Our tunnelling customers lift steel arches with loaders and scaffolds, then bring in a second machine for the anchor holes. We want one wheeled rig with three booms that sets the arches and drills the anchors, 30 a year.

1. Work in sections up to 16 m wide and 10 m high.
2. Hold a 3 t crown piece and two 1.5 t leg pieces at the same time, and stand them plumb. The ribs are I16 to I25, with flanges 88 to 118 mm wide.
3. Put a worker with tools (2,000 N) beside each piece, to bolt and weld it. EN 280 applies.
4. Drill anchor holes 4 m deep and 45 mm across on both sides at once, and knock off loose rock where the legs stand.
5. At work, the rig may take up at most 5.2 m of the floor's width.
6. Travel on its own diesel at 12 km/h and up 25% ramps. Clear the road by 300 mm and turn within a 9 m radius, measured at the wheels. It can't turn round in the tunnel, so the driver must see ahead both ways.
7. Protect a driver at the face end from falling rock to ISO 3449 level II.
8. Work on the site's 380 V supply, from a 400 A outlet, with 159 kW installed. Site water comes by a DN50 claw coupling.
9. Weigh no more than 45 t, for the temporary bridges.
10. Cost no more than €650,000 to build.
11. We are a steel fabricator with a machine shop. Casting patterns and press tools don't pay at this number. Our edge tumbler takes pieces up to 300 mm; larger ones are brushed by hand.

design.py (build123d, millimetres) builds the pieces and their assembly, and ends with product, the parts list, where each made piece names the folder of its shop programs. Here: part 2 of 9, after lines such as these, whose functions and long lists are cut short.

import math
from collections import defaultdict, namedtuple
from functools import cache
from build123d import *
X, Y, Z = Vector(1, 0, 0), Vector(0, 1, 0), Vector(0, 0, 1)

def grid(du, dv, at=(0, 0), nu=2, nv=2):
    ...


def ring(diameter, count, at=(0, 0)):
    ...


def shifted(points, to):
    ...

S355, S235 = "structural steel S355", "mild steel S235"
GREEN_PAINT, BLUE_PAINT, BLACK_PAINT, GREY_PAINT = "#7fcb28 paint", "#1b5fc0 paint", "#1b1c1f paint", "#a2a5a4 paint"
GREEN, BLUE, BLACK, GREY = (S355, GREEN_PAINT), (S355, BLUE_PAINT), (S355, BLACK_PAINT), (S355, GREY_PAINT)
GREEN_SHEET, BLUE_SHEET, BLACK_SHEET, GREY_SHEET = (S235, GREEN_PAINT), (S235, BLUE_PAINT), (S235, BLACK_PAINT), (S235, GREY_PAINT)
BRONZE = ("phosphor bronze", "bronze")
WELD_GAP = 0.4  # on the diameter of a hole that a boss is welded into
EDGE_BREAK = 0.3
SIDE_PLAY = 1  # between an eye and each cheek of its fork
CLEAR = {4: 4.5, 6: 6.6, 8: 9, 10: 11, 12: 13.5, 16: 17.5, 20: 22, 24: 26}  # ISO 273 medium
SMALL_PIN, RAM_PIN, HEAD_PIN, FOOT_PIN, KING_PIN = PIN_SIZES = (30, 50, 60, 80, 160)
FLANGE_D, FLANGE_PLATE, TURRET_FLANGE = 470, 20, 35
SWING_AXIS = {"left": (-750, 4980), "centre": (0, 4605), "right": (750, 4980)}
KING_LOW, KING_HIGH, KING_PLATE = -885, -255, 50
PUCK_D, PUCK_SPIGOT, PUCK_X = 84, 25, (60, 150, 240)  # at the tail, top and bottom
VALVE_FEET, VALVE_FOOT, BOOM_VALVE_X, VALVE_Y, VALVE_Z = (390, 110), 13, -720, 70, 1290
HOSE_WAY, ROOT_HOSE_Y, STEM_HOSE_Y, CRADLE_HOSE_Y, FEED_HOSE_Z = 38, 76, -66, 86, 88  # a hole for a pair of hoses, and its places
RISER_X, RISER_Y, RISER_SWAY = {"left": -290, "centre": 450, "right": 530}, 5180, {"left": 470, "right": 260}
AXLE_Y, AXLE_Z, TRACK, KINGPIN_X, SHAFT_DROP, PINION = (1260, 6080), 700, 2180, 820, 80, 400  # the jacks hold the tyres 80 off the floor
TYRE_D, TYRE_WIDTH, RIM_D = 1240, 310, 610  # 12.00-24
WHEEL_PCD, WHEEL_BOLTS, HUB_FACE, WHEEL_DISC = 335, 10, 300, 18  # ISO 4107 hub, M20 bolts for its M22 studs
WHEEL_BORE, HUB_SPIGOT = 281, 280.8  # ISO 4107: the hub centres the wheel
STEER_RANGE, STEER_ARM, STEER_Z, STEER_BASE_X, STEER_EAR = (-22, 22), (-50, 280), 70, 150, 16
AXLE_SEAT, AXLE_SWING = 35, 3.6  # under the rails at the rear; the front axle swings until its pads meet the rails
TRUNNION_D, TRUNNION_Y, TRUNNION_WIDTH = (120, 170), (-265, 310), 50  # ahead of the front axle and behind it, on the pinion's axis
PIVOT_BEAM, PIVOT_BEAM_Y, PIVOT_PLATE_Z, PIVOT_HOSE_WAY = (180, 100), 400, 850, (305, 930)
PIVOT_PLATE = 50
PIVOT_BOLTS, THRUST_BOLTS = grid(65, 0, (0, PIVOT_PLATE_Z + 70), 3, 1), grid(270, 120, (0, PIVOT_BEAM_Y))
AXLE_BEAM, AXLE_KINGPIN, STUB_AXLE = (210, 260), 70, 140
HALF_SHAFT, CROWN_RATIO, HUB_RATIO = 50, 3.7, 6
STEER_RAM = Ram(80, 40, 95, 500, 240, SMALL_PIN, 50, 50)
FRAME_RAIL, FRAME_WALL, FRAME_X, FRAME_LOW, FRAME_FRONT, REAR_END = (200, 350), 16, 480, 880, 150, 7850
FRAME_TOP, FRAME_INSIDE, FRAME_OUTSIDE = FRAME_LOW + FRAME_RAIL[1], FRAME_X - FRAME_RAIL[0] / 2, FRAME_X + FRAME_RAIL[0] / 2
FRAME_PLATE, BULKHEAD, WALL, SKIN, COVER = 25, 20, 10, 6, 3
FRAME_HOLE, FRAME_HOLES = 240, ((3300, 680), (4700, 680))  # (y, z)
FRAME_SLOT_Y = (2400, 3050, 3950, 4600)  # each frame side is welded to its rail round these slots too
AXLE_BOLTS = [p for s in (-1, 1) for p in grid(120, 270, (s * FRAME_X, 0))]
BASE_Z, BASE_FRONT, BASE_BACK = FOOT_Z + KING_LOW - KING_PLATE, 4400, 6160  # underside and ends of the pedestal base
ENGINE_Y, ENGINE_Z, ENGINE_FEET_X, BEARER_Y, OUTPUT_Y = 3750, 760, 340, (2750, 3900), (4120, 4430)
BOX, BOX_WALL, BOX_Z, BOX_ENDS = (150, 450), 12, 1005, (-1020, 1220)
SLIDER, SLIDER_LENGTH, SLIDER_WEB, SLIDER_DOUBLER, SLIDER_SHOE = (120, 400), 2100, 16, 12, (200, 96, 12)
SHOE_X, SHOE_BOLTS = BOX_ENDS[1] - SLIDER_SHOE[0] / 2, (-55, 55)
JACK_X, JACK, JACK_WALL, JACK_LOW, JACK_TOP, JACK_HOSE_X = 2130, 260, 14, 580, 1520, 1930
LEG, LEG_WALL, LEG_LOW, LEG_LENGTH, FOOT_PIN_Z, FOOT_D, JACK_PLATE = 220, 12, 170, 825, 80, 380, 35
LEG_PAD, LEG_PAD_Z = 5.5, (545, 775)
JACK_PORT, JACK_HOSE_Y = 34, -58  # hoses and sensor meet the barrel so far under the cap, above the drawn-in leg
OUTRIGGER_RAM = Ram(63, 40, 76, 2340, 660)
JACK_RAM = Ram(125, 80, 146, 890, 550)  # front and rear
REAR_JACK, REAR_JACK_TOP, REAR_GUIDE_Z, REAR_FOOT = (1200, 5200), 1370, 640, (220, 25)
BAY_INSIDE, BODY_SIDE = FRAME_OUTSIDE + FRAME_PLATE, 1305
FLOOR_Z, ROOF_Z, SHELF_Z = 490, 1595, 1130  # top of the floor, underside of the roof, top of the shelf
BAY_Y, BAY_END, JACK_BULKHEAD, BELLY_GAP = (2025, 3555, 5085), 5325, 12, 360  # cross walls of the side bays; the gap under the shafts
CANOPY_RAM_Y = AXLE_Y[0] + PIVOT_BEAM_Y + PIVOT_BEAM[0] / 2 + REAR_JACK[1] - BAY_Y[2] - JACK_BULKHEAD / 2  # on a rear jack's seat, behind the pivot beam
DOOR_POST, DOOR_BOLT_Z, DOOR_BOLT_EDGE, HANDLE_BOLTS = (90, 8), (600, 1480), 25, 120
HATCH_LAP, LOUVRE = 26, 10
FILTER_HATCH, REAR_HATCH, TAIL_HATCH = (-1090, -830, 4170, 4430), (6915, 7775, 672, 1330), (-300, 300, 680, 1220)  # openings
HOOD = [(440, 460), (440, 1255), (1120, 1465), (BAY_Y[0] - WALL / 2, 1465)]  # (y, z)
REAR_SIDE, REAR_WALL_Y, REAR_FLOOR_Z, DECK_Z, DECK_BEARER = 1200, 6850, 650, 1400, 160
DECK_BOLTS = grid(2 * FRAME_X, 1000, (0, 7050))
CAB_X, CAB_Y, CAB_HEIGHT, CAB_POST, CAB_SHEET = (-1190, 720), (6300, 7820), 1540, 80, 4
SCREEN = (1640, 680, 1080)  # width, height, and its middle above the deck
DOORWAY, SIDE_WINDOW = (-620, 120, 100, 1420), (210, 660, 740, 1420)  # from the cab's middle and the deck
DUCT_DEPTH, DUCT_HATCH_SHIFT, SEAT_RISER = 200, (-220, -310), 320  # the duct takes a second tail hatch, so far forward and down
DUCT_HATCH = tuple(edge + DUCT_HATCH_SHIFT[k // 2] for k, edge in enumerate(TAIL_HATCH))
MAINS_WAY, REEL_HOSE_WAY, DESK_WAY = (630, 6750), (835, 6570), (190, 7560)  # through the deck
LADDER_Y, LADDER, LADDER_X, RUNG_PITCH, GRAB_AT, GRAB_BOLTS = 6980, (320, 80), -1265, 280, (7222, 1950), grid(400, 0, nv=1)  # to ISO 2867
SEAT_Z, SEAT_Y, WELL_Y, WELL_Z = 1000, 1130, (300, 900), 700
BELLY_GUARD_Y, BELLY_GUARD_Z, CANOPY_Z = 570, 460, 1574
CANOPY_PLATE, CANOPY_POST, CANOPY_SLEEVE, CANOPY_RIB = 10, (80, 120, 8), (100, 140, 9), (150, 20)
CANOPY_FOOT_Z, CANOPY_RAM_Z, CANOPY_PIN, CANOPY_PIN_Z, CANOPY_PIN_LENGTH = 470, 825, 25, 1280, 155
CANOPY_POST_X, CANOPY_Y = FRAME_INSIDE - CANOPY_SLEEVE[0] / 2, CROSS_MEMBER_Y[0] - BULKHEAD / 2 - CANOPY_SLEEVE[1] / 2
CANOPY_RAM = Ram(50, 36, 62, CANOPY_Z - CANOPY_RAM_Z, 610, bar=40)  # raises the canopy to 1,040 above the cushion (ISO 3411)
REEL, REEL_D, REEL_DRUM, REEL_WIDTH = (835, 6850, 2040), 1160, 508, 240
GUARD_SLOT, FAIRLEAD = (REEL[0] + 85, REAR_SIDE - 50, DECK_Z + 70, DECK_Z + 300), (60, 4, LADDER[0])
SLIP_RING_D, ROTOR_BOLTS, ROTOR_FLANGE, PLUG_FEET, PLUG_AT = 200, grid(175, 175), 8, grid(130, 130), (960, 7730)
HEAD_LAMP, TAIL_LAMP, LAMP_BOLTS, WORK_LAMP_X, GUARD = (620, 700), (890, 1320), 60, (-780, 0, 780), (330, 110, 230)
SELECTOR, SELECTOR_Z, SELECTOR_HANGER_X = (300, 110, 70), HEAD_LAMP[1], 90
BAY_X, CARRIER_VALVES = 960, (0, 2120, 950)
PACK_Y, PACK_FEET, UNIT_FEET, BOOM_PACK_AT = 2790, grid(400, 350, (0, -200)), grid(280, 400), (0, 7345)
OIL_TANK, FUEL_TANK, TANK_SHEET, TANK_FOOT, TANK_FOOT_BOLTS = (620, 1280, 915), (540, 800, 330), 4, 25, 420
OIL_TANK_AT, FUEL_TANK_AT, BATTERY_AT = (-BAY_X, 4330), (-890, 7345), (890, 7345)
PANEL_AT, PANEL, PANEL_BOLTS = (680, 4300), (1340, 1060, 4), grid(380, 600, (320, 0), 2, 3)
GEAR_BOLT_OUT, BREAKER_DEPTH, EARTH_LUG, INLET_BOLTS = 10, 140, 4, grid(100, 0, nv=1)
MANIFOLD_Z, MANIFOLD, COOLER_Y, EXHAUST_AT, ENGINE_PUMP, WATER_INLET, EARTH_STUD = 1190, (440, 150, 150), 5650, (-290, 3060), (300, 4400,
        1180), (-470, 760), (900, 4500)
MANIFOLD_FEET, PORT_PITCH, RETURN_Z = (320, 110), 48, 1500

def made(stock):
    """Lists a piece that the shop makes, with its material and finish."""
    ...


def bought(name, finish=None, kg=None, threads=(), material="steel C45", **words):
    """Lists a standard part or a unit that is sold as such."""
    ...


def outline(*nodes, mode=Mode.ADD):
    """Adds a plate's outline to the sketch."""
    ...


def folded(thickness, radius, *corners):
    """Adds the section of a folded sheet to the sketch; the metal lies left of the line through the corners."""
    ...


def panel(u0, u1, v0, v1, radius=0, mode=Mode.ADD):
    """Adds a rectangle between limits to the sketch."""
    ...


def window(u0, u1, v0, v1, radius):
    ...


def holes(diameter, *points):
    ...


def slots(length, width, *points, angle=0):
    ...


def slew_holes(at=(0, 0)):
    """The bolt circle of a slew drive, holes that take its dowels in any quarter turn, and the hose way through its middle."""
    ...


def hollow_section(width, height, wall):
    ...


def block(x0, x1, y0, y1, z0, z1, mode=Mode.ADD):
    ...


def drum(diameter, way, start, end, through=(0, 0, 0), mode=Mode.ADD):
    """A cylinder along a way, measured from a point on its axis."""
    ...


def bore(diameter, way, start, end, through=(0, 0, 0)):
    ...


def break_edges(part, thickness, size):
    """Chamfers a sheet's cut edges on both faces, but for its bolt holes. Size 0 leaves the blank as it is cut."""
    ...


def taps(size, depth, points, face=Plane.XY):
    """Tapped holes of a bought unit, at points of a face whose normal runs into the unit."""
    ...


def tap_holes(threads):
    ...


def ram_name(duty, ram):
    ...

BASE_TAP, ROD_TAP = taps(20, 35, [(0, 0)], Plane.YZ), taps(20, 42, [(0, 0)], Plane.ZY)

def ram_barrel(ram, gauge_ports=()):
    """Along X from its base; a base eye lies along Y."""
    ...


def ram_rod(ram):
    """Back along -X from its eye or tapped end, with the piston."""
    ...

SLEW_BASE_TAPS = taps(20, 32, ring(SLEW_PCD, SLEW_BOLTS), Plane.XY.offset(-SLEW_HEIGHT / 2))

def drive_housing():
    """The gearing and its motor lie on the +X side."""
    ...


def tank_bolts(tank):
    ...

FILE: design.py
@made(BLACK)
def make_frame_side():
    """Doubles the rails from the front axle back, and rises to carry the pedestals."""
    with BuildPart() as part:
        with BuildSketch(Plane.YZ):
            front = BAY_Y[0] - WALL / 2
            outline((front, FLOOR_Z), (BAY_END, FLOOR_Z), (BAY_END + 350, FRAME_LOW + 20), (BASE_BACK, FRAME_LOW + 20), (BASE_BACK, BASE_Z),
                    (BASE_FRONT, BASE_Z), (BASE_FRONT - 600, FRAME_TOP), (1500, FRAME_TOP), (1000, FRAME_TOP - 100), (1000, FRAME_LOW + 100),
                    (1500, FRAME_LOW), (front, FRAME_LOW))
            holes(FRAME_HOLE, *FRAME_HOLES)
            slots(480, 200, *((y, (FRAME_LOW + FRAME_TOP) / 2) for y in FRAME_SLOT_Y))
            holes(100, (REAR_JACK[1], 700), (COOLER_Y, RETURN_Z))
        extrude(amount=FRAME_PLATE / 2, both=True)
    return part.part


@made(BLACK)
def make_pedestal_bulkhead():
    with BuildPart() as part:
        with BuildSketch(Plane.XZ):
            panel(-FRAME_OUTSIDE, FRAME_OUTSIDE, FRAME_TOP, BASE_Z)
            slots(420, 220, (0, 1370))
        extrude(amount=FRAME_PLATE / 2, both=True)
    return part.part


@made(BLACK)
def make_base_bracket():
    """Holds the base down where the side pedestals pull on it."""
    with BuildPart() as part:
        with BuildSketch(Plane.XZ):
            outline((BAY_INSIDE, DECK_Z), (BAY_INSIDE + 120, DECK_Z), (1000, BASE_Z - 60), (1000, BASE_Z), (BAY_INSIDE, BASE_Z))
        extrude(amount=FRAME_PLATE / 2, both=True)
    return part.part


@made(BLACK)
def make_valve_shelf():
    """Takes a valve bank, the manifold or the cooler."""
    with BuildPart() as part:
        with BuildSketch():
            Rectangle(2 * FRAME_INSIDE, 160)
            holes(12, *grid(*VALVE_FEET))
            holes(CLEAR[12], *grid(*MANIFOLD_FEET))
        extrude(amount=BULKHEAD / 2, both=True)
    return part.part


@made(BLACK)
def make_pedestal_base():
    with BuildPart() as part:
        with BuildSketch():
            outline((-300, BASE_FRONT), (300, BASE_FRONT), (1000, 4800), (1000, BASE_BACK), (-1000, BASE_BACK), (-1000, 4800))
            holes(KING_PIN, *SWING_AXIS.values())
            slots(400, 240, *grid(800, 0, (0, RISER_Y), nv=1))
        extrude(amount=KING_PLATE / 2, both=True)
    return part.part


@made(BLACK)
def make_bay_floor(edge=EDGE_BREAK):
    """Drawn for the left side and drilled for both: turned over, it is the right one."""
    with BuildPart() as part:
        with BuildSketch():
            panel(-BODY_SIDE, -BELLY_GAP / 2, BAY_Y[0] - WALL / 2, BAY_END)
            holes(JACK_RAM.tube + 1, (-REAR_JACK[0], REAR_JACK[1]))
            holes(140, EXHAUST_AT)
            holes(90, OIL_TANK_AT)
            holes(CLEAR[16], *shifted(PACK_FEET, (-BAY_X, PACK_Y)))
            holes(CLEAR[12], *shifted(tank_bolts(OIL_TANK), OIL_TANK_AT))
            holes(12, *((-x, y) for x, y in (*shifted(PANEL_BOLTS, PANEL_AT), EARTH_STUD)))
        extrude(amount=BULKHEAD / 2, both=True)
        break_edges(part, BULKHEAD, edge)
    return part.part


@made(BLACK)
def make_jack_bulkhead():
    with BuildPart() as part:
        with BuildSketch(Plane.XZ):
            panel(BAY_INSIDE, BODY_SIDE, FLOOR_Z, BASE_Z)
            holes(140, (BAY_X, RETURN_Z))
        extrude(amount=JACK_BULKHEAD / 2, both=True)
    return part.part


@made(BLACK)
def make_rear_jack_seat():
    with BuildPart() as part:
        with BuildSketch():
            panel(-250, BODY_SIDE - REAR_JACK[0], BAY_Y[2] + JACK_BULKHEAD / 2, BAY_END - JACK_BULKHEAD)
            holes(CLEAR[20], (0, REAR_JACK[1]))
        extrude(amount=FRAME_PLATE / 2, both=True)
    return part.part


@made(BLACK)
def make_rear_jack_guide():
    """Holds the barrel at its gland, and takes the foot's side load into the bulkheads."""
    with BuildPart() as part:
        with BuildSketch():
            panel(-150, BODY_SIDE - REAR_JACK[0] - 5, BAY_Y[2] + JACK_BULKHEAD / 2, BAY_END - JACK_BULKHEAD)
            holes(JACK_RAM.tube + 1, (0, REAR_JACK[1]))
        extrude(amount=FRAME_PLATE / 2, both=True)
    return part.part


@made(BLACK)
def make_axle_seat():
    with BuildPart() as part:
        with BuildSketch():
            RectangleRounded(FRAME_RAIL[0] - 20, 330, 10)
            holes(20, *shifted(AXLE_BOLTS[:4], (FRAME_X, 0)))
        extrude(amount=AXLE_SEAT / 2, both=True)
    return part.part


@made(BLACK)
def make_pivot_beam():
    """Under the rails; it takes the front axle's pull and half its load."""
    with BuildPart() as part:
        with BuildSketch():
            hollow_section(*PIVOT_BEAM, BOX_WALL)
        extrude(amount=FRAME_OUTSIDE, both=True)
    return part.part


@made(BLACK)
def make_pivot_plate():
    """Between the rails, under the seat's deck."""
    with BuildPart() as part:
        with BuildSketch(Plane.XZ):
            half = [(200, PIVOT_PLATE_Z), (FRAME_INSIDE, FRAME_LOW), (FRAME_INSIDE, SEAT_Z - SKIN)]
            outline(*half, *((-x, z) for x, z in half[::-1]))
            holes(64, *grid(2 * PIVOT_HOSE_WAY[0], 0, (0, PIVOT_HOSE_WAY[1]), nv=1))
            holes(20, *PIVOT_BOLTS)
        extrude(amount=-PIVOT_PLATE)
    return part.part


@made(BLACK)
def make_engine_bearer():
    with BuildPart() as part:
        with BuildSketch():
            Rectangle(2 * FRAME_OUTSIDE, 120)
            holes(16, *grid(2 * ENGINE_FEET_X, 0, nv=1))
        extrude(amount=BULKHEAD / 2, both=True)
    return part.part


# ---------------------------------------------------------------- outriggers and jacks

SLIDER_END = JACK_X - JACK / 2 - BULKHEAD


@made(BLACK)
def make_outrigger_box():
    with BuildPart() as part:
        with BuildSketch():
            hollow_section(BOX[0], BOX[1], BOX_WALL)
        extrude(amount=BOX_ENDS[1] - BOX_ENDS[0])
        for x in SHOE_BOLTS:
            bore(CLEAR[8], Y, -BOX[1], BOX[1], (0, 0, SHOE_X + x - BOX_ENDS[0]))
    return part.part


@made(BLACK)
def make_outrigger_box_end():
    with BuildPart() as part:
        with BuildSketch(Plane.YZ):
            RectangleRounded(BOX[0] - 2, BOX[1], 2 * BOX_WALL)
            holes(CLEAR[20], (0, 0))
            holes(64, (0, -105), (0, 105))
        extrude(amount=BULKHEAD / 2, both=True)
    return part.part


@made(BLACK)
def make_outrigger_mouth():
    with BuildPart() as part:
        with BuildSketch(Plane.YZ):
            y, z = BOX[0] / 2, BOX[1] / 2
            outline((y, z), (y, z + 22), (-y - 22, z + 22), (-y - 22, -z - 22), (y, -z - 22), (y, -z), (-y, -z), (-y, z))
        extrude(amount=BULKHEAD / 2, both=True)
    return part.part


@made(BLACK)
def make_slider_web():
    with BuildPart() as part:
        with BuildSketch(Plane.XZ):
            panel(SLIDER_END - SLIDER_LENGTH, SLIDER_END, BULKHEAD - SLIDER[1] / 2, SLIDER[1] / 2 - BULKHEAD)
            holes(110, (1770, 0))
            slots(230, 120, (1480, 0), (1160, 0))
        extrude(amount=SLIDER_WEB / 2, both=True)
    return part.part


@made(BLACK)
def make_slider_flange():
    with BuildPart() as part:
        with BuildSketch():
            panel(SLIDER_END - SLIDER_LENGTH, SLIDER_END, -SLIDER[0] / 2, SLIDER[0] / 2)
            holes(64, (JACK_HOSE_X, 0))
        extrude(amount=BULKHEAD / 2, both=True)
    return part.part


@made(BLACK)
def make_mouth_shoe():
    # Greased; unbolted to draw the slider, which has two more welded on its tail
    with BuildPart() as part:
        with BuildSketch():
            RectangleRounded(*SLIDER_SHOE[:2], 8)
            holes(8, *((x, 0) for x in SHOE_BOLTS))
        extrude(amount=SLIDER_SHOE[2] / 2, both=True)
    return part.part


@made(BLACK)
def make_slider_end():
    with BuildPart() as part:
        with BuildSketch(Plane.YZ):
            panel(-BOX[0], JACK / 2 - 20, -SLIDER[1] / 2 - 60, SLIDER[1] / 2 + 120, 15)
            holes(CLEAR[20], (-BOX[0] / 2, 0))
        extrude(amount=BULKHEAD / 2, both=True)
    return part.part


@made(BLACK)
def make_slider_doubler():
    with BuildPart() as part:
        with BuildSketch(Plane.XZ):
            outline((SLIDER_END, -130), (SLIDER_END, 130), (SLIDER_END - 50, 0, 45))
        extrude(amount=SLIDER_DOUBLER / 2, both=True)
    return part.part


@made(BLACK)
def make_jack_tube():
    with BuildPart() as part:
        with BuildSketch():
            hollow_section(JACK, JACK, JACK_WALL)
        extrude(amount=JACK_TOP - JACK_LOW)
        bore(62, X, -JACK, JACK, (0, -BOX[0] / 2, BOX_Z - JACK_LOW))
        bore(72, Y, -JACK, JACK, (0, 0, JACK_TOP - JACK_LOW - 80))
        for y in (0, JACK_HOSE_Y):
            bore(HOSE_WAY, -X, 0, JACK, (0, y, JACK_TOP - JACK_LOW - JACK_PORT))
    return part.part


@made(BLACK)
def make_jack_cap():
    with BuildPart() as part:
        with BuildSketch():
            RectangleRounded(JACK + 16, JACK + 16, 20)
            holes(CLEAR[20], (0, 0))
        extrude(amount=JACK_PLATE / 2, both=True)
    return part.part


@made(BLACK)
def make_jack_collar():
    with BuildPart() as part:
        with BuildSketch():
            RectangleRounded(JACK + 52, JACK + 52, 2 * JACK_WALL + 20)
            RectangleRounded(JACK + WELD_GAP, JACK + WELD_GAP, 2 * JACK_WALL, mode=Mode.SUBTRACT)
        extrude(amount=FRAME_PLATE / 2, both=True)
    return part.part


@made(BLACK)
def make_jack_leg():
    with BuildPart() as part:
        with BuildSketch():
            hollow_section(LEG, LEG, LEG_WALL)
        extrude(amount=LEG_LENGTH)
        bore(72, Y, -LEG, LEG, (0, 0, 100))
        for z in LEG_PAD_Z:
            for way in (X, Y):
                bore(PUCK_SPIGOT, way, -LEG, LEG, (0, 0, z))
    return part.part


@made(BRONZE)
def make_leg_pad():
    """Faced to suit the two tubes as rolled."""
    return puck(PUCK_D, LEG_PAD, LEG_WALL)


@made(BLACK)
def make_leg_sole():
    with BuildPart() as part:
        with BuildSketch():
            RectangleRounded(LEG, LEG, 2 * LEG_WALL)
            holes(CLEAR[20], (0, 0))
        extrude(amount=JACK_PLATE / 2, both=True)
    return part.part


@made(BLACK)
def make_foot_lug():
    """On the foot and, turned over, under the leg. A wide eye, so that the foot rocks in mud too."""
    with BuildPart() as part:
        with BuildSketch(Plane.XZ):
            outline((-LEG / 2, FRAME_PLATE), (LEG / 2, FRAME_PLATE), (0, FOOT_PIN_Z, 48))
            holes(RAM_PIN + 0.5, (0, FOOT_PIN_Z))
        extrude(amount=BULKHEAD / 2, both=True)
    return part.part


@made(BLACK)
def make_jack_foot():
    with BuildPart() as part:
        with BuildSketch():
            Circle(FOOT_D / 2)
        extrude(amount=FRAME_PLATE / 2, both=True)
    return part.part


@bought(ram_name("position-sensing outrigger", OUTRIGGER_RAM), BLACK_PAINT, threads=BASE_TAP)
def make_outrigger_barrel():
    return ram_barrel(OUTRIGGER_RAM)


@bought(ram_name("position-sensing outrigger", OUTRIGGER_RAM), "chrome", threads=ROD_TAP)
def make_outrigger_rod():
    return ram_rod(OUTRIGGER_RAM)


JACK_GAUGE_TAP = taps(12, 15, [(0, JACK_PORT)], Plane.YX.offset(-JACK_RAM.tube / 2))


@bought(ram_name("jack", JACK_RAM), BLACK_PAINT, threads=BASE_TAP + JACK_GAUGE_TAP)
def make_jack_barrel():
    return ram_barrel(JACK_RAM, JACK_GAUGE_TAP)


@bought(ram_name("jack", JACK_RAM), "chrome", threads=ROD_TAP)
def make_jack_rod():
    return ram_rod(JACK_RAM)


@made(BLACK)
def make_rear_foot():
    with BuildPart() as part:
        with BuildSketch():
            Circle(REAR_FOOT[0] / 2)
            holes(64, (0, 0))
        extrude(amount=REAR_FOOT[1] / 2, both=True)
    return part.part


@made(BLACK)
def make_rear_foot_hub():
    with BuildPart() as part:
        with BuildSketch():
            Circle(REAR_FOOT[0] / 2 - 45)
            holes(CLEAR[20], (0, 0))
        extrude(amount=BULKHEAD / 2, both=True)
    return part.part


# ---------------------------------------------------------------- running gear

# With the booms drawn in, the front axle carries 29.5 t, and each of its tyres 14.8.
AXLE_NAME = "steering drive axle 35 t, planetary hubs 22:1, wet disc brakes, with pads and greased trunnions"
HUB_TAPS = taps(20, 35, [p[::-1] for p in ring(WHEEL_PCD, WHEEL_BOLTS)], Plane.ZY.offset(-HUB_FACE))
SHAFT_BOLTS, SHAFT_FLANGE = grid(90, 90), 14
PINION_TAPS = taps(12, 23, SHAFT_BOLTS, Plane.XZ)


def steering_fork(x, y, root):
    """Two ears from a root out to a pin at (x, y)."""
    half = STEER_RAM.base_fork / 2
    block(x - 28, x + 28, *sorted((root, y)), STEER_Z - half - STEER_EAR, STEER_Z + half + STEER_EAR)
    drum(56, Z, -half - STEER_EAR, half + STEER_EAR, (x, y, STEER_Z))
    block(x - 30, x + 30, y - 62, y + 62, STEER_Z - half, STEER_Z + half, Mode.SUBTRACT)
    bore(SMALL_PIN, Z, -60, 60, (x, y, STEER_Z))


@bought(AXLE_NAME, BLACK_PAINT, 820, material="cast steel")
def make_axle_housing():
    """The pinion points along +Y."""
    with BuildPart() as part:
        drum(420, X, -170, 170)
        fillet(part.edges().filter_by(GeomType.CIRCLE), 80)
        with BuildSketch(Plane.YZ):
            with Locations((0, (AXLE_BEAM[0] - AXLE_BEAM[1]) / 2)):
                SlotOverall(AXLE_BEAM[1], AXLE_BEAM[0], rotation=90)
        extrude(amount=KINGPIN_X - 130, both=True)
        drum(TRUNNION_D[0], Y, TRUNNION_Y[0], 0, (0, 0, -SHAFT_DROP))
        drum(TRUNNION_D[1], Y, 0, PINION - 25, (0, 0, -SHAFT_DROP))
        for y in (TRUNNION_Y[1] - 15, TRUNNION_Y[1] + TRUNNION_WIDTH + 0.5):
            drum(TRUNNION_D[1] + 24, Y, y, y + 14.5, (0, 0, -SHAFT_DROP))
        for s in (-1, 1):
            seat = FRAME_LOW - AXLE_SEAT - AXLE_Z
            block(s * FRAME_X - 90, s * FRAME_X + 90, -165, 165, seat - FRAME_PLATE, seat)
            block(s * FRAME_X - 80, s * FRAME_X + 80, -90, 90, 0, seat - FRAME_PLATE)
            block(*sorted((s * (KINGPIN_X - 190), s * (KINGPIN_X + 55))), -60, 60, -165, 165)
            block(*sorted((s * (KINGPIN_X - 130), s * (KINGPIN_X + 55))), -60, 60, -115, 115, Mode.SUBTRACT)
            bore(AXLE_KINGPIN, Z, -165, 165, (s * KINGPIN_X, 0, 0))
        for point in AXLE_BOLTS:
            bore(CLEAR[20], Z, seat - FRAME_PLATE, seat, point)
        bore(HALF_SHAFT + 0.2, X, -KINGPIN_X, KINGPIN_X)
        bore(330, X, -61.2, -30.8)
        bore(61, Y, 59, PINION - 170, (0, 0, -SHAFT_DROP))
        steering_fork(STEER_BASE_X, -STEER_ARM[1], -60)
        bore(70, Y, PINION - 140, PINION, (0, 0, -SHAFT_DROP))
        bore(101, Y, PINION - 170.2, PINION - 139.8, (0, 0, -SHAFT_DROP))
    return part.part


THRUST_SEAT_Z = FRAME_LOW - PIVOT_BEAM[1] - AXLE_SEAT - AXLE_Z


@bought(AXLE_NAME, BLACK_PAINT, material="cast steel")
def make_trunnion_support():
    """Its shoulder bears under the pivot plate."""
    with BuildPart() as part:
        front, back, half = TRUNNION_Y[0], TRUNNION_Y[0] + TRUNNION_WIDTH, 92
        drum(2 * half, Y, front, back, (0, 0, -SHAFT_DROP))
        block(-half, half, front, back, -SHAFT_DROP, PIVOT_PLATE_Z - AXLE_Z)
        block(-half, half, front, back - FRAME_PLATE, 0, PIVOT_PLATE_Z + 105 - AXLE_Z)
        bore(TRUNNION_D[0] + 0.3, Y, front, back, (0, 0, -SHAFT_DROP))
        for x, z in PIVOT_BOLTS:
            bore(CLEAR[20], Y, front, back, (x, 0, z - AXLE_Z))
    return part.part


@bought(AXLE_NAME, BLACK_PAINT, material="cast steel")
def make_thrust_support():
    """Runs between the two collars of the pinion's housing."""
    with BuildPart() as part:
        front, back, half = TRUNNION_Y[1], TRUNNION_Y[1] + TRUNNION_WIDTH, 108
        drum(2 * half, Y, front, back, (0, 0, -SHAFT_DROP))
        block(-half, half, front, back, -SHAFT_DROP, THRUST_SEAT_Z)
        block(-165, 165, front, front + PIVOT_BEAM[0], THRUST_SEAT_Z - FRAME_PLATE, THRUST_SEAT_Z)
        bore(TRUNNION_D[1] + 0.3, Y, front, back, (0, 0, -SHAFT_DROP))
        for point in THRUST_BOLTS:
            bore(CLEAR[20], Z, THRUST_SEAT_Z - FRAME_PLATE, THRUST_SEAT_Z, point)
    return part.part


@bought(AXLE_NAME, "blackened steel", threads=PINION_TAPS)
def make_axle_pinion():
    with BuildPart() as part:
        drum(160, Y, -25, 0)
        drum(69.8, Y, -140, -25)
        drum(100, Y, -170, -140)
        drum(60, Y, 60 - PINION, -170)
        tap_holes(PINION_TAPS)
    return part.part


@bought(AXLE_NAME, "blackened steel")
def make_half_shafts():
    """With the crown wheel and differential between them."""
    with BuildPart() as part:
        drum(HALF_SHAFT, X, 12 - KINGPIN_X, KINGPIN_X - 12)
        with Locations(*grid(2 * KINGPIN_X, 0, nv=1)):
            Sphere(HALF_SHAFT / 2 + 1.4, rotation=(0, 90, 0), mode=Mode.SUBTRACT)
        drum(320, X, -61, -31)
    return part.part


@bought(AXLE_NAME, BLACK_PAINT, material="cast steel")
def make_steering_knuckle():
    with BuildPart() as part:
        drum(170, Z, -114.8, 114.8)
        drum(AXLE_KINGPIN - 0.2, Z, -165, 165)
        drum(200, X, 60, 130)
        drum(STUB_AXLE - 0.2, X, 130, 260)
        drum(STUB_AXLE + 30, X, 260, 290)
        for s in (-1, 1):
            steering_fork(STEER_ARM[0], s * STEER_ARM[1], 0)
        block(-90, 30, -90, 90, -HALF_SHAFT / 2 - 3, HALF_SHAFT / 2 + 3, Mode.SUBTRACT)
        bore(HALF_SHAFT, X, 0, 290)
    return part.part


@bought(AXLE_NAME, BLACK_PAINT, threads=HUB_TAPS, material="cast steel")
def make_wheel_hub():
    with BuildPart() as part:
        drum(HUB_SPIGOT, X, HUB_FACE, HUB_FACE + 110)
        chamfer(part.edges().filter_by(GeomType.CIRCLE).sort_by(Axis.X)[-1], 25)
        drum(385, X, 130.2, HUB_FACE)
        bore(STUB_AXLE, X, 130, 260)
        bore(STUB_AXLE + 31, X, 259.8, 291)
        drum(HALF_SHAFT - 6, X, 0, 291)
        Sphere(HALF_SHAFT / 2 + 1, rotation=(0, 90, 0))
        tap_holes(HUB_TAPS)
    return part.part


@bought("track rod 40 x 1540 with 30 mm eyes", BLACK_PAINT)
def make_track_rod():
    with BuildPart() as part:
        reach, half = KINGPIN_X + STEER_ARM[0], STEER_RAM.rod_fork / 2 - SIDE_PLAY
        drum(40, X, -reach, reach)
        for s in (-1, 1):
            drum(64, Z, -half, half, (s * reach, 0, 0))
            bore(SMALL_PIN, Z, -half, half, (s * reach, 0, 0))
    return part.part


@bought(ram_name("position-sensing steering", STEER_RAM), BLACK_PAINT)
def make_steering_barrel():
    return ram_barrel(STEER_RAM)


@bought(ram_name("position-sensing steering", STEER_RAM), "chrome")
def make_steering_rod():
    return ram_rod(STEER_RAM)

# Solid rubber of this size bears about 9 t; cast polyurethane, as on mine shield carriers
WHEEL_NAME, WHEEL_X = "heavy wheel 8.5-24 with cast polyurethane mining tyre 12.00-24, 16 t at 15 km/h", TRACK / 2 - KINGPIN_X


@bought(WHEEL_NAME, "#b9bcc0 paint", material=S355)
def make_wheel_rim():
    with BuildPart() as part:
        drum(RIM_D, X, -125, 125, (WHEEL_X, 0, 0))
        for way in OUT_X:
            drum(RIM_D + 70, way, 125, 139, (WHEEL_X, 0, 0))
        bore(RIM_D - 24, X, 0, HUB_FACE)
        bore(RIM_D - 24, X, HUB_FACE + WHEEL_DISC, 2 * WHEEL_X)
        with BuildSketch(Plane.YZ.offset(HUB_FACE)):
            Circle(WHEEL_BORE / 2)
            with Locations(*ring(WHEEL_PCD, WHEEL_BOLTS)):
                Circle(CLEAR[20] / 2)
        extrude(amount=WHEEL_DISC, mode=Mode.SUBTRACT)
    return part.part


@bought(WHEEL_NAME, "black rubber", 290, material="TPU")
def make_tyre():
    with BuildPart() as part:
        r, w = TYRE_D / 2, TYRE_WIDTH / 2
        half = [(125, RIM_D / 2), (125, RIM_D / 2 + 40), (w - 100, r - 170, 100), (w - 55, r - 45, 45)]
        with BuildSketch():
            outline(*half, *((-n[0], *n[1:]) for n in half[::-1]))
        revolve(axis=Axis.X)
        for s in (-1, 1):
            with BuildSketch(Plane.YZ.offset(s * 25)):
                with PolarLocations(r, 22, start_angle=4 * s + 4):
                    Rectangle(64, 48)
            extrude(amount=s * w, mode=Mode.SUBTRACT)
    return part.part


POWER_UNIT = "diesel travel motor 138.5 kW, stage IV, with cooler, silencer, 28 cm3 pump and 3-speed reversing powershift gearbox"
OUTPUT_TAPS = taps(12, 23, SHAFT_BOLTS, Plane.ZX.offset(OUTPUT_Y[0])) + taps(12, 23, SHAFT_BOLTS, Plane.XZ.offset(-OUTPUT_Y[1]))


def engine_feet(y):
    block(-ENGINE_FEET_X - 30, ENGINE_FEET_X + 30, y - 50, y + 50, ENGINE_Z, ENGINE_Z + BULKHEAD)
    block(-220, 220, y - 50, y + 50, ENGINE_Z, ENGINE_Z + 120)
    for s in (-1, 1):
        bore(CLEAR[16], Z, 0, BULKHEAD, (s * ENGINE_FEET_X, y, ENGINE_Z))


@bought(POWER_UNIT, "#3c4046 paint", 780, material="cast iron")
def make_diesel_engine():
    """Block, sump, head, silencer with tail pipe, air filter, fan and cooler; SAE 3 housing."""
    with BuildPart() as part:
        block(-230, 230, ENGINE_Y - 1060, ENGINE_Y - 100, ENGINE_Z + 60, 1300)
        block(-150, 150, ENGINE_Y - 900, ENGINE_Y - 200, ENGINE_Z - 50, ENGINE_Z + 60)
        block(-120, 120, ENGINE_Y - 1040, ENGINE_Y - 120, 1300, 1480)
        drum(480, Y, ENGINE_Y - 100, ENGINE_Y, (0, 0, 1020))
        for s in (-1, 1):
            drum(230, Y, ENGINE_Y - 900, ENGINE_Y - 250, (s * 225, 0, 1410))
        drum(520, Y, ENGINE_Y - 1230, ENGINE_Y - 1060, (0, 0, 1130))
        block(-350, 350, ENGINE_Y - 1380, ENGINE_Y - 1230, ENGINE_Z, 1520)
        drum(90, Z, FLOOR_Z + 5, 1410, EXHAUST_AT)
        engine_feet(BEARER_Y[0])
    return part.part


@bought(POWER_UNIT, "#3c4046 paint", 420, material="cast iron")
def make_transmission():
    """Its pump steers, frees the brakes, and works the booms when the mains fail."""
    with BuildPart() as part:
        drum(130, Y, -260, 0, ENGINE_PUMP)
        drum(470, Y, ENGINE_Y, ENGINE_Y + 300, (0, 0, 1020))
        block(-240, 240, ENGINE_Y + 300, OUTPUT_Y[1] + 80, 800, 1280)
        block(-150, 150, OUTPUT_Y[0] + 40, OUTPUT_Y[1] - 40, FLOOR_Z + 25, 800)
        engine_feet(BEARER_Y[1])
        bore(70, Y, *OUTPUT_Y, (0, 0, AXLE_Z - SHAFT_DROP))
    return part.part


@bought(POWER_UNIT, "blackened steel", threads=OUTPUT_TAPS)
def make_transmission_output():
    with BuildPart() as part:
        drum(69.8, Y, *OUTPUT_Y)
        drum(160, Y, OUTPUT_Y[0], OUTPUT_Y[0] + 39.8)
        drum(160, Y, OUTPUT_Y[1] - 39.8, OUTPUT_Y[1])
        tap_holes(OUTPUT_TAPS)
    return part.part


def propeller_shaft(start, end):
    with BuildPart() as part:
        drum(76, Y, start, end)
        for at, way in ((start, Y), (end, -Y)):
            drum(160, way, 0, SHAFT_FLANGE, (0, at, 0))
            drum(96, way, 70, 170, (0, at, 0))
            for x, z in SHAFT_BOLTS:
                bore(CLEAR[12], way, 0, SHAFT_FLANGE, (x, at, z))
    return part.part


@bought("cardan shaft 6 kN m x 2460", BLACK_PAINT, 55)
def make_front_propeller_shaft():
    return propeller_shaft(AXLE_Y[0] + PINION, OUTPUT_Y[0])


@bought("cardan shaft 6 kN m x 1250", BLACK_PAINT, 36)
def make_rear_propeller_shaft():
    return propeller_shaft(OUTPUT_Y[1], AXLE_Y[1] - PINION)


# ---------------------------------------------------------------- bodywork

BAY_WIDTH, DOOR_X = BODY_SIDE - BAY_INSIDE, BODY_SIDE + DOOR_POST[1]
BAY_MIDDLE = (BAY_INSIDE + BODY_SIDE) / 2


@made(BLUE_SHEET)
def make_bay_wall():
    with BuildPart() as part:
        with BuildSketch(Plane.XZ):
            panel(BAY_INSIDE, BODY_SIDE, FLOOR_Z, ROOF_Z)
        extrude(amount=WALL / 2, both=True)
    return part.part


@made(BLUE_SHEET)
def make_bay_partition():
    with BuildPart() as part:
        with BuildSketch(Plane.XZ):
            panel(BAY_INSIDE, BODY_SIDE, FLOOR_Z, ROOF_Z)
            slots(420, 200, (BAY_X, 700), (BAY_X, 1380))
        extrude(amount=WALL / 2, both=True)
    return part.part


@made(BLUE_SHEET)
def make_bay_shelf():
    with BuildPart() as part:
        with BuildSketch():
            panel(-BAY_WIDTH / 2, BAY_WIDTH / 2, BAY_Y[0] + WALL / 2, BAY_Y[1] - WALL / 2)
            holes(CLEAR[12], *shifted(UNIT_FEET, (0, PACK_Y)))
            slots(180, 90, *grid(2 * (BAY_MIDDLE - 700), 0, (0, 3440), nv=1), angle=90)
        extrude(amount=WALL / 2, both=True)
    return part.part


def hatch_bolts(opening):
    u0, u1, v0, v1 = opening
    return grid(u1 - u0 + HATCH_LAP, v1 - v0 + HATCH_LAP, ((u0 + u1) / 2, (v0 + v1) / 2))


def hatchway(opening):
    window(*opening, 40)
    holes(6, *hatch_bolts(opening))


def hatch(opening):
    panel(*(edge + s * HATCH_LAP for edge, s in zip(opening, (-1, 1, -1, 1))), 12)
    holes(CLEAR[6], *hatch_bolts(opening))


@made(BLUE_SHEET)
def make_bay_roof():
    with BuildPart() as part:
        with BuildSketch():
            panel(-BODY_SIDE, -BAY_INSIDE, BAY_Y[0] - WALL / 2, BAY_Y[2] - JACK_BULKHEAD / 2)
            holes(6, *BONNET_BOLTS[:3])
            hatchway(FILTER_HATCH)
        extrude(amount=SKIN / 2, both=True)
    return part.part


@made(BLUE_SHEET)
def make_filter_hatch(edge=EDGE_BREAK):
    # Over the oil tank's filter and filler
    with BuildPart() as part:
        with BuildSketch():
            hatch(FILTER_HATCH)
        extrude(amount=COVER / 2, both=True)
        break_edges(part, COVER, edge)
    return part.part


@made(BLUE_SHEET)
def make_rear_hatch(edge=EDGE_BREAK):
    # For the fuel tank on the left and the batteries on the right
    with BuildPart() as part:
        with BuildSketch(Plane.YZ):
            hatch(REAR_HATCH)
        extrude(amount=COVER / 2, both=True)
        break_edges(part, COVER, edge)
    return part.part


@made(BLUE_SHEET)
def make_tail_hatch(edge=EDGE_BREAK):
    # The boom pack breathes through it, and comes out this way
    with BuildPart() as part:
        with BuildSketch(Plane.XZ):
            hatch(TAIL_HATCH)
            slots(260, LOUVRE, *grid(300, 30, (0, 930), 2, 14))
        extrude(amount=COVER / 2, both=True)
        break_edges(part, COVER, edge)
    return part.part


@made(BLUE_SHEET)
def make_door_post():
    with BuildPart() as part:
        with BuildSketch(Plane.YZ):
            panel(-DOOR_POST[0] / 2, DOOR_POST[0] / 2, FLOOR_Z - BULKHEAD, ROOF_Z + SKIN)
            holes(8, *(p for z in DOOR_BOLT_Z for p in grid(2 * DOOR_BOLT_EDGE, 0, (0, z), nv=1)))
        extrude(amount=DOOR_POST[1] / 2, both=True)
    return part.part


DOOR_POST_Y = (BAY_Y[0] + 40, BAY_Y[1], BAY_Y[2] - 40, BAY_END - 45)
DOOR_WIDTH, HATCH_WIDTH, HANDLE_AT = DOOR_POST_Y[1] - DOOR_POST_Y[0], DOOR_POST_Y[3] - DOOR_POST_Y[2], (0, 1000)
BONNET_BOLTS = grid(2 * BAY_INSIDE + 50, 1000, (0, 3200), 2, 3)
BONNET_HOLE, BONNET_SLOT = 7, 9  # ISO 273 coarse; the middle pair locates the bonnet, and the four far holes are slotted along it


def door_bolts(width):
    return [(s * (width / 2 - DOOR_BOLT_EDGE), z) for s in (-1, 1) for z in DOOR_BOLT_Z]


@made(BLUE_SHEET)
def make_bay_door(edge=EDGE_BREAK):
    with BuildPart() as part:
        with BuildSketch(Plane.YZ):
            panel(3 - DOOR_WIDTH / 2, DOOR_WIDTH / 2 - 3, FLOOR_Z - BULKHEAD, ROOF_Z + SKIN, 12)
            holes(CLEAR[8], *door_bolts(DOOR_WIDTH))
            holes(CLEAR[6], *grid(HANDLE_BOLTS, 0, HANDLE_AT, nv=1))
            slots(300, LOUVRE, *grid(700, 30, (0, 1330), 2, 8), *grid(700, 30, (0, 700), 2, 8))
        extrude(amount=COVER / 2, both=True)
        break_edges(part, COVER, edge)
    return part.part


@made(BLUE_SHEET)
def make_jack_hatch(edge=EDGE_BREAK):
    with BuildPart() as part:
        with BuildSketch(Plane.YZ):
            panel(3 - HATCH_WIDTH / 2, HATCH_WIDTH / 2 - 3, FLOOR_Z - BULKHEAD, ROOF_Z + SKIN, 12)
            holes(CLEAR[8], *door_bolts(HATCH_WIDTH))
        extrude(amount=COVER / 2, both=True)
        break_edges(part, COVER, edge)
    return part.part


HANDLE_TAPS = taps(6, 14, grid(HANDLE_BOLTS, 0, nv=1))


@bought("bow handle 120, M6", "chrome", threads=HANDLE_TAPS, material="zinc")
def make_door_handle():
    with BuildPart() as part:
        block(-HANDLE_BOLTS / 2 - 9, HANDLE_BOLTS / 2 + 9, -9, 9, 0, 42)
        fillet(part.edges().filter_by(Axis.Y).group_by(Axis.Z)[-1], 14)
        block(9 - HANDLE_BOLTS / 2, HANDLE_BOLTS / 2 - 9, -9, 9, 0, 30, Mode.SUBTRACT)
        tap_holes(HANDLE_TAPS)
    return part.part


@made(BLACK_SHEET)
def make_engine_bonnet(edge=EDGE_BREAK):
    with BuildPart() as part:
        with BuildSketch(Plane.YZ):
            front, top = BAY_Y[0] - WALL / 2 - 10, ROOF_Z + SKIN + COVER
            folded(COVER, 5, (BASE_FRONT - 40, top), (front, top), (front, HOOD[-1][1] + 5))
        extrude(amount=(2 * BAY_INSIDE + 100) / 2, both=True)
        with BuildSketch(Plane.XY.offset(ROOF_Z + SKIN)):
            with Locations(*BONNET_BOLTS[1::3]):
                Circle(BONNET_HOLE / 2)
            with Locations(*BONNET_BOLTS[::3], *BONNET_BOLTS[2::3]):
                SlotOverall(BONNET_SLOT, BONNET_HOLE, rotation=90)
            with Locations(*grid(400, 60, (0, 2350), 2, 7)):
                SlotOverall(330, 26)
        extrude(amount=COVER, mode=Mode.SUBTRACT)
        break_edges(part, COVER, edge)
    return part.part


@made(BLUE_SHEET)
def make_front_hood():
    with BuildPart() as part:
        with BuildSketch(Plane.YZ):
            folded(SKIN, 10, *HOOD[::-1])
        extrude(amount=BAY_WIDTH / 2, both=True)
    return part.part


@made(BLUE_SHEET)
def make_hood_cheek():
    """Round the front wheel's arch."""
    with BuildPart() as part:
        with BuildSketch(Plane.YZ):
            (front, low), (back, _) = HOOD[0], HOOD[-1]
            outline((front, low), (front + 60, low), (front + 60, 1000), (AXLE_Y[0] - 330, 1360), (AXLE_Y[0] + 360, 1360), (back, 1020), *HOOD[:0:-1])
        extrude(amount=SKIN / 2, both=True)
    return part.part


@made(BLUE_SHEET)
def make_rear_fender():
    with BuildPart() as part:
        with BuildSketch():
            panel(-BAY_WIDTH / 2, BAY_WIDTH / 2, BAY_END, BASE_BACK)
        extrude(amount=WALL / 2, both=True)
    return part.part


@made(BLUE_SHEET)
def make_rear_bay_wall():
    with BuildPart() as part:
        with BuildSketch(Plane.XZ):
            panel(FRAME_OUTSIDE, REAR_SIDE, REAR_FLOOR_Z, DECK_Z - WALL)
        extrude(amount=WALL / 2, both=True)
    return part.part


@made(BLUE_SHEET)
def make_tail_wall():
    with BuildPart() as part:
        with BuildSketch(Plane.XZ):
            panel(-REAR_SIDE, REAR_SIDE, REAR_FLOOR_Z, DECK_Z - WALL)
            hatchway(TAIL_HATCH)
            holes(CLEAR[8], *(p for s in (-1, 1) for p in grid(LAMP_BOLTS, 0, (s * TAIL_LAMP[0], TAIL_LAMP[1]), nv=1)))
            holes(22, *grid(2 * TAIL_LAMP[0] - 220, 0, (0, TAIL_LAMP[1]), nv=1))
            holes(64, WATER_INLET)
            holes(8, *shifted(INLET_BOLTS, WATER_INLET))
        extrude(amount=WALL / 2, both=True)
    return part.part


@bought("claw coupling DN50 with flange and strainer", "brass", 2, material="brass CW617N")
def make_water_inlet():
    with BuildPart() as part:
        with BuildSketch():
            SlotOverall(130, 80)
            holes(CLEAR[8], *INLET_BOLTS)
        extrude(amount=WALL)
        drum(60, Z, -60, 55)
        bore(48, Z, -60, 55)
    return part.part


@made(BLUE_SHEET)
def make_rear_floor():
    with BuildPart() as part:
        with BuildSketch():
            panel(-REAR_SIDE, REAR_SIDE, REAR_WALL_Y - WALL / 2, REAR_END)
            holes(CLEAR[12], *shifted(UNIT_FEET, BOOM_PACK_AT), *shifted(UNIT_FEET, BATTERY_AT))
            holes(CLEAR[12], *shifted(tank_bolts(FUEL_TANK), FUEL_TANK_AT))
            holes(90, FUEL_TANK_AT)
        extrude(amount=WALL / 2, both=True)
    return part.part


@made(BLUE_SHEET)
def make_rear_cheek():
    with BuildPart() as part:
        with BuildSketch(Plane.YZ):
            outline((AXLE_Y[1] + 260, DECK_Z - WALL), (AXLE_Y[1] + 600, 1190), (REAR_WALL_Y - 20, 900), (REAR_WALL_Y - 20, FLOOR_Z), (7300, FLOOR_Z),
                    (REAR_END, REAR_FLOOR_Z - WALL), (REAR_END, DECK_Z - WALL))
            hatchway(REAR_HATCH)
        extrude(amount=SKIN / 2, both=True)
    return part.part


BEARER_LENGTH = 1200


@made(BLACK)
def make_deck_bearer():
    with BuildPart() as part:
        with BuildSketch():
            hollow_section(DECK_BEARER, DECK_BEARER, BOX_WALL)
        extrude(amount=BEARER_LENGTH)
        for _, y in DECK_BOLTS[:2]:
            bore(12, -Y, 0, DECK_BEARER, (0, 0, y - DECK_BOLTS[0][1] + 100))
    return part.part


@made(BLACK_SHEET)
def make_lamp_hanger():
    with BuildPart() as part:
        with BuildSketch(Plane.XZ):
            panel(-70, 70, HEAD_LAMP[1] - 90, BOX_Z - BOX[1] / 2)
            holes(CLEAR[8], *grid(LAMP_BOLTS, 0, (0, HEAD_LAMP[1]), nv=1))
        extrude(amount=WALL / 2, both=True)
    return part.part


SELECTOR_TAPS = taps(8, 14, [p for s in (-1, 1) for p in grid(LAMP_BOLTS, 0, (s * SELECTOR_HANGER_X, 0), nv=1)])


@bought("block of two 6/2 selector valves, 315 bar, 24 V coils 1.3 A", BLACK_PAINT, 12, SELECTOR_TAPS, "cast iron")
def make_selector_valve():
    """Gives each side's valve section to the slide or to the jack, and shuts the other off."""
    with BuildPart() as part:
        Box(*SELECTOR, align=(Align.CENTER, Align.CENTER, Align.MIN))
        chamfer(part.edges().filter_by(Axis.Z), 5)
        for point in grid(50, 0, nu=4, nv=1):
            drum(34, Z, SELECTOR[2], SELECTOR[2] + 30, point)
        tap_holes(SELECTOR_TAPS)
    return part.part


@made(BLACK_SHEET)
def make_lamp_guard():
    with BuildPart() as part:
        with BuildSketch(Plane.YZ):
            folded(SKIN, 9, (0, GUARD[2] / 2), (-GUARD[1], GUARD[2] / 2), (-GUARD[1], -GUARD[2] / 2), (0, -GUARD[2] / 2))
        extrude(amount=GUARD[0] / 2, both=True)
        with BuildSketch(Plane.XZ.offset(GUARD[1])):
            with Locations(*grid(0, 50, nu=1, nv=3)):
                SlotOverall(GUARD[0] - 50, 36)
        extrude(amount=-SKIN, mode=Mode.SUBTRACT)
        for point in grid(LAMP_BOLTS, 0, (0, -GUARD[1] / 2 + 5), nv=1):
            bore(CLEAR[8], Z, 0, GUARD[2], point)
    return part.part


LAMP_TAPS, LAMP_NAME = taps(8, 14, grid(LAMP_BOLTS, 0, nv=1)), "LED head lamp 24 V 40 W"


@bought(LAMP_NAME, BLACK_PAINT, 1, LAMP_TAPS, "aluminium A380")
def make_head_lamp():
    with BuildPart() as part:
        block(-62, 62, -62, 62, 0, 60)
        fillet(part.edges().filter_by(Axis.Z), 28)
        tap_holes(LAMP_TAPS)
    return part.part


@bought(LAMP_NAME, "white plastic", material="PC")
def make_head_lamp_lens():
    with BuildPart() as part:
        block(-50, 50, -50, 50, 60, 68)
        fillet(part.edges().filter_by(Axis.Z), 25)
    return part.part


@bought("LED work lamp bar 24 V 72 W", "#55595e paint", 2, LAMP_TAPS, "aluminium A380")
def make_work_lamp():
    with BuildPart() as part:
        block(-130, 130, -35, 35, 0, 110)
        fillet(part.edges().filter_by(Axis.Y), 12)
        tap_holes(LAMP_TAPS)
    return part.part


# ---------------------------------------------------------------- cabs and cable reel

CAB_MIDDLE, CAB_WIDTH, CAB_DEPTH = (sum(CAB_X) / 2, sum(CAB_Y) / 2), CAB_X[1] - CAB_X[0], CAB_Y[1] - CAB_Y[0]
SEAT_FEET, DESK_FEET = grid(300, 200, (0, -50)), grid(200, 100)
SEAT_TAPS, DESK_TAPS = taps(12, 20, SEAT_FEET), taps(12, 22, DESK_FEET)
REAR_SEAT_AT, REAR_DESK_AT, FRONT_DESK_AT = (0, 7000), (0, 7690), (0, WELL_Y[0] + 110)
FRONT_DESK_WAY = (DESK_WAY[0], FRONT_DESK_AT[1])


@made(BLUE_SHEET)
def make_foot_well():
    """Toe wall, floor, heel wall and the seat's deck in one sheet; it shuts the axle and the steering cylinder off from the driver."""
    with BuildPart() as part:
        with BuildSketch(Plane.YZ):
            folded(SKIN, 10, (WELL_Y[0], FRAME_TOP), (WELL_Y[0], WELL_Z - SKIN), (WELL_Y[1], WELL_Z - SKIN), (WELL_Y[1], SEAT_Z - SKIN),
                   (SEAT_Y + 330, SEAT_Z - SKIN))
        extrude(amount=FRAME_INSIDE, both=True)
        for point in shifted(DESK_FEET, FRONT_DESK_AT):
            bore(CLEAR[12], Z, WELL_Z - SKIN, WELL_Z, point)
        for point in shifted(SEAT_FEET, (0, SEAT_Y)):
            bore(CLEAR[12], Z, SEAT_Z - SKIN, SEAT_Z, point)
        bore(HOSE_WAY, Z, WELL_Z - SKIN, WELL_Z, FRONT_DESK_WAY)
        for x, z in PIVOT_BOLTS:  # for a socket on the trunnion's bolts
            bore(45, Y, WELL_Y[1] - SKIN, WELL_Y[1], (x, 0, z))
    return part.part


@made(BLUE_SHEET)
def make_well_side():
    with BuildPart() as part:
        with BuildSketch(Plane.YZ):
            (front, back), top = WELL_Y, FRAME_LOW + 10
            outline((front, top), (front, WELL_Z - SKIN), (BELLY_GUARD_Y, WELL_Z - SKIN), (BELLY_GUARD_Y, BELLY_GUARD_Z), (back, BELLY_GUARD_Z), (back, top))
        extrude(amount=SKIN / 2, both=True)
    return part.part


@made(BLUE_SHEET)
def make_belly_guard():
    """Keeps rock off the front axle."""
    with BuildPart() as part:
        with BuildSketch(Plane.YZ):
            folded(SKIN, 10, (BELLY_GUARD_Y, WELL_Z - SKIN), (BELLY_GUARD_Y, BELLY_GUARD_Z), (WELL_Y[1], BELLY_GUARD_Z))
        extrude(amount=FRAME_INSIDE, both=True)
    return part.part


def canopy_pin_hole(z):
    bore(CANOPY_PIN + 0.5, Y, -CANOPY_SLEEVE[1], CANOPY_SLEEVE[1], (0, 0, z))


@made(BLUE)
def make_canopy_sleeve():
    """Welded into the corner of a rail and the cross member."""
    with BuildPart() as part:
        with BuildSketch():
            hollow_section(*CANOPY_SLEEVE)
        extrude(amount=CANOPY_Z - CANOPY_RIB[0] - 20 - FRAME_LOW)
        canopy_pin_hole(CANOPY_PIN_Z - FRAME_LOW)
    return part.part


@made(BLUE)
def make_canopy_post():
    """Pinned at the upper hole when lowered, at the lower one when raised."""
    with BuildPart() as part:
        with BuildSketch():
            hollow_section(*CANOPY_POST)
        extrude(amount=CANOPY_Z - CANOPY_FOOT_Z)
        for rise in (0, CANOPY_RAM.stroke):
            canopy_pin_hole(CANOPY_PIN_Z - CANOPY_FOOT_Z - rise)
    return part.part


@bought("ball lock pin 25 x 140", "chrome", material="stainless steel 304")
def make_canopy_pin():
    with BuildPart() as part:
        drum(CANOPY_PIN, Z, -CANOPY_PIN_LENGTH, 0)
        drum(45, Z, 0, 45)
        chamfer(part.edges().filter_by(GeomType.CIRCLE).sort_by(Axis.Z)[0], 2)
    return part.part


@made(BLUE)
def make_front_canopy(edge=EDGE_BREAK):
    with BuildPart() as part:
        with BuildSketch(Plane.YZ):
            top = CANOPY_Z + CANOPY_PLATE
            folded(CANOPY_PLATE, 25, (CANOPY_Y + 80, top), (1100, top), (400, top - 105))
        extrude(amount=840 / 2, both=True)
        bore(CLEAR[20], Z, CANOPY_Z, top, (0, CANOPY_RAM_Y))
        break_edges(part, CANOPY_PLATE, edge)
    return part.part


@made(BLUE)
def make_canopy_rib():
    with BuildPart() as part:
        with BuildSketch(Plane.YZ):
            back = CANOPY_Y - CANOPY_POST[1] / 2
            outline((back, CANOPY_Z), (1105, CANOPY_Z), (460, 1477.5), (460, 1460), (1105, CANOPY_Z - 110), (back, CANOPY_Z - CANOPY_RIB[0]))
        extrude(amount=CANOPY_RIB[1] / 2, both=True)
    return part.part


@bought(ram_name("canopy", CANOPY_RAM), BLACK_PAINT, threads=BASE_TAP)
def make_canopy_barrel():
    return ram_barrel(CANOPY_RAM)


@bought(ram_name("canopy", CANOPY_RAM), "chrome", threads=ROD_TAP)
def make_canopy_rod():
    return ram_rod(CANOPY_RAM)


HOOP_D, HOOP_BEND, HOOP_RAIL_Z = 28, 70, 1410
HOOP = [(0, 420, FRAME_TOP), (0, 420, 1520), (0, 1100, 1600), (0, 1100, FRAME_TOP)]


@made(BLACK_SHEET)
def make_guard_hoop():
    with BuildPart() as part:
        with BuildLine():
            FilletPolyline(*HOOP, radius=HOOP_BEND)
        with BuildSketch(Plane(HOOP[0])):
            Circle(HOOP_D / 2)
        sweep()
    return part.part


@made(BLACK_SHEET)
def make_hoop_rail():
    with BuildPart() as part:
        drum(HOOP_D, Z, 0, HOOP[3][1] - HOOP[0][1] - HOOP_D)
    return part.part


@bought("suspension seat with belt", "black plastic", 28, SEAT_TAPS, "PP")
def make_driver_seat():
    """Faces -Y."""
    with BuildPart() as part:
        with BuildSketch(Plane.YZ):
            outline((-200, 0), (230, 0), (270, 510, 40), (130, 180, -40), (-210, 100, 40))
        extrude(amount=230, both=True)
        tap_holes(SEAT_TAPS)
    return part.part


@bought("steering column with wheel sensor, pedals, display and emergency stop", "black plastic", 35, DESK_TAPS, "ABS")
def make_steering_desk():
    """The driver sits on its +Y side; the wheel stands out on a neck between his knees."""
    with BuildPart() as part:
        block(-150, 150, -80, 80, 0, 460)
        block(-260, 260, -80, 110, 460, 600)
        block(-40, 40, 110, 315, 540, 600)
        drum(50, Z, 600, 670, (0, 280, 0))
        block(-170, 170, 260, 300, 662, 678)
        with Locations((0, 280, 670)):
            Torus(175, 16)
        for x in (-90, 90):  # brake and throttle treadles
            with BuildSketch(Plane.YZ.offset(x)):
                outline((80, 0), (260, 0), (260, 15), (80, 125))
            extrude(amount=45, both=True)
        tap_holes(DESK_TAPS)
    return part.part


@made(BLUE_SHEET)
def make_rear_deck(edge=EDGE_BREAK):
    with BuildPart() as part:
        with BuildSketch():
            panel(-REAR_SIDE - SKIN, REAR_SIDE + SKIN, BASE_BACK + 5, REAR_END, 10)
            panel(LADDER_X - LADDER[1] / 2 - 5, -REAR_SIDE + 20, LADDER_Y - LADDER[0] / 2 - 20, LADDER_Y + LADDER[0] / 2 + 20, 10)
            holes(CLEAR[12], *DECK_BOLTS, *shifted(DESK_FEET, REAR_DESK_AT))
            holes(CLEAR[8], *shifted(PLUG_FEET, PLUG_AT))
            holes(72, MAINS_WAY, REEL_HOSE_WAY)
            holes(HOSE_WAY, DESK_WAY)
        extrude(amount=WALL / 2, both=True)
        break_edges(part, WALL, edge)
    return part.part


@made(BLUE_SHEET)
def make_cab_post():
    with BuildPart() as part:
        with BuildSketch():
            hollow_section(CAB_POST, CAB_POST, 5)
        extrude(amount=CAB_HEIGHT)
    return part.part


@made(BLUE_SHEET)
def make_cab_end_wall():
    with BuildPart() as part:
        with BuildSketch(Plane.XZ):
            panel(-CAB_WIDTH / 2, CAB_WIDTH / 2, 0, CAB_HEIGHT)
            window(-SCREEN[0] / 2, SCREEN[0] / 2, SCREEN[2] - SCREEN[1] / 2, SCREEN[2] + SCREEN[1] / 2, 70)
        extrude(amount=CAB_SHEET / 2, both=True)
    return part.part


@made(BLUE_SHEET)
def make_cab_side_wall(edge=EDGE_BREAK):
    with BuildPart() as part:
        with BuildSketch(Plane.YZ):
            panel(-CAB_DEPTH / 2, CAB_DEPTH / 2, 0, CAB_HEIGHT)
            window(*DOORWAY, 70)
            window(*SIDE_WINDOW, 70)
            holes(CLEAR[8], *((GRAB_AT[0] - CAB_MIDDLE[1], GRAB_AT[1] - DECK_Z + z) for z, _ in GRAB_BOLTS))
        extrude(amount=CAB_SHEET / 2, both=True)
        break_edges(part, CAB_SHEET, edge)
    return part.part


@made(BLUE_SHEET)
def make_cab_duct():
    """Shuts the reel's side of the cab; the mains cable rises behind it."""
    with BuildPart() as part:
        with BuildSketch():
            front, back = DOORWAY[0] - 20, DOORWAY[1] + 20
            folded(CAB_SHEET, 6, (0, back), (-DUCT_DEPTH, back), (-DUCT_DEPTH, front), (0, front))
        extrude(amount=CAB_HEIGHT)
        with BuildSketch(Plane.YZ.offset(-DUCT_DEPTH)):
            panel(*DUCT_HATCH, 40)
            with Locations(*hatch_bolts(DUCT_HATCH)):
                Circle(6 / 2)
        extrude(amount=CAB_SHEET, mode=Mode.SUBTRACT)
    return part.part


@made(BLUE_SHEET)
def make_seat_riser():
    with BuildPart() as part:
        with BuildSketch(Plane.XZ):
            folded(WALL, 15, (210, 0), (210, SEAT_RISER), (-210, SEAT_RISER), (-210, 0))
        extrude(amount=360 / 2, both=True)
        for point in SEAT_FEET:
            bore(CLEAR[12], Z, SEAT_RISER - WALL, SEAT_RISER, point)
    return part.part


@made(BLACK_SHEET)
def make_ladder_stringer():
    with BuildPart() as part:
        with BuildSketch(Plane.XZ):
            panel(-LADDER[1] / 2, LADDER[1] / 2, -3 * RUNG_PITCH - FAIRLEAD[0] - 10, -WALL)
        extrude(amount=WALL / 2, both=True)
    return part.part


GRAB_TAPS = taps(8, 18, GRAB_BOLTS)


@bought("grab handle 400 x 28, M8", BLACK_PAINT, 0.7, GRAB_TAPS)
def make_grab_handle():
    with BuildPart() as part:
        for point in GRAB_BOLTS:
            drum(24, Z, 0, 90, point)
        drum(28, X, GRAB_BOLTS[0][0] - 20, GRAB_BOLTS[1][0] + 20, (0, 0, 90))
        tap_holes(GRAB_TAPS)
    return part.part


@bought("laminated safety glass 510 x 740 x 6", "clear", material="glass")
def make_side_glass():
    with BuildPart() as part:
        with BuildSketch(Plane.YZ):
            panel(*(edge + s * 30 for edge, s in zip(SIDE_WINDOW, (-1, 1, -1, 1))), 90)
        extrude(amount=SKIN / 2, both=True)
    return part.part


@made(BLUE_SHEET)
def make_cab_roof(edge=EDGE_BREAK):
    with BuildPart() as part:
        with BuildSketch(Plane.YZ):
            y = CAB_DEPTH / 2 + 50
            folded(SKIN, 10, (y + 40, -70), (y, SKIN), (-y, SKIN), (-y - 40, -70))
        extrude(amount=(CAB_WIDTH + 120) / 2, both=True)
        break_edges(part, SKIN, edge)
    return part.part


@bought("laminated safety glass 1700 x 740 x 6", "clear", material="glass")
def make_windscreen():
    with BuildPart() as part:
        with BuildSketch(Plane.XZ):
            RectangleRounded(SCREEN[0] + 60, SCREEN[1] + 60, 90)
        extrude(amount=SKIN / 2, both=True)
    return part.part


@made(GREEN)
def make_reel_stand():
    with BuildPart() as part:
        with BuildSketch(Plane.YZ):
            outline((-420, DECK_Z - REEL[2]), (420, DECK_Z - REEL[2]), (0, 0, 260))
            slew_holes()
            holes(CLEAR[12], *SLIP_RING_FEET)
        extrude(amount=FLANGE_PLATE / 2, both=True)
    return part.part


@made(GREEN)
def make_reel_guard():
    """The trailing cable runs out through its slot."""
    with BuildPart() as part:
        with BuildSketch(Plane.XZ):
            panel(REEL[0] + 40, REAR_SIDE, DECK_Z, DECK_Z + 600)
            window(*GUARD_SLOT, 50)
        extrude(amount=WALL / 2, both=True)
    return part.part


@made(GREEN)
def make_fairlead_bar():
    """Keeps the cable off the edge of the guard's slot; three more are the ladder's rungs."""
    with BuildPart() as part:
        drum(FAIRLEAD[0], Z, 0, FAIRLEAD[2])
        bore(FAIRLEAD[0] - 2 * FAIRLEAD[1], Z, 0, FAIRLEAD[2])
    return part.part


REEL_DRIVE = ("cable reel drive: slewing ring with 5:1 bevel and spur gearbox that the cable can pull back, "
              "200 cm3 orbit motor, 70 bar tension valve and turn counter")


@bought(REEL_DRIVE, BLACK_PAINT, 52, SLEW_BASE_TAPS)
def make_reel_drive_housing():
    return drive_housing()
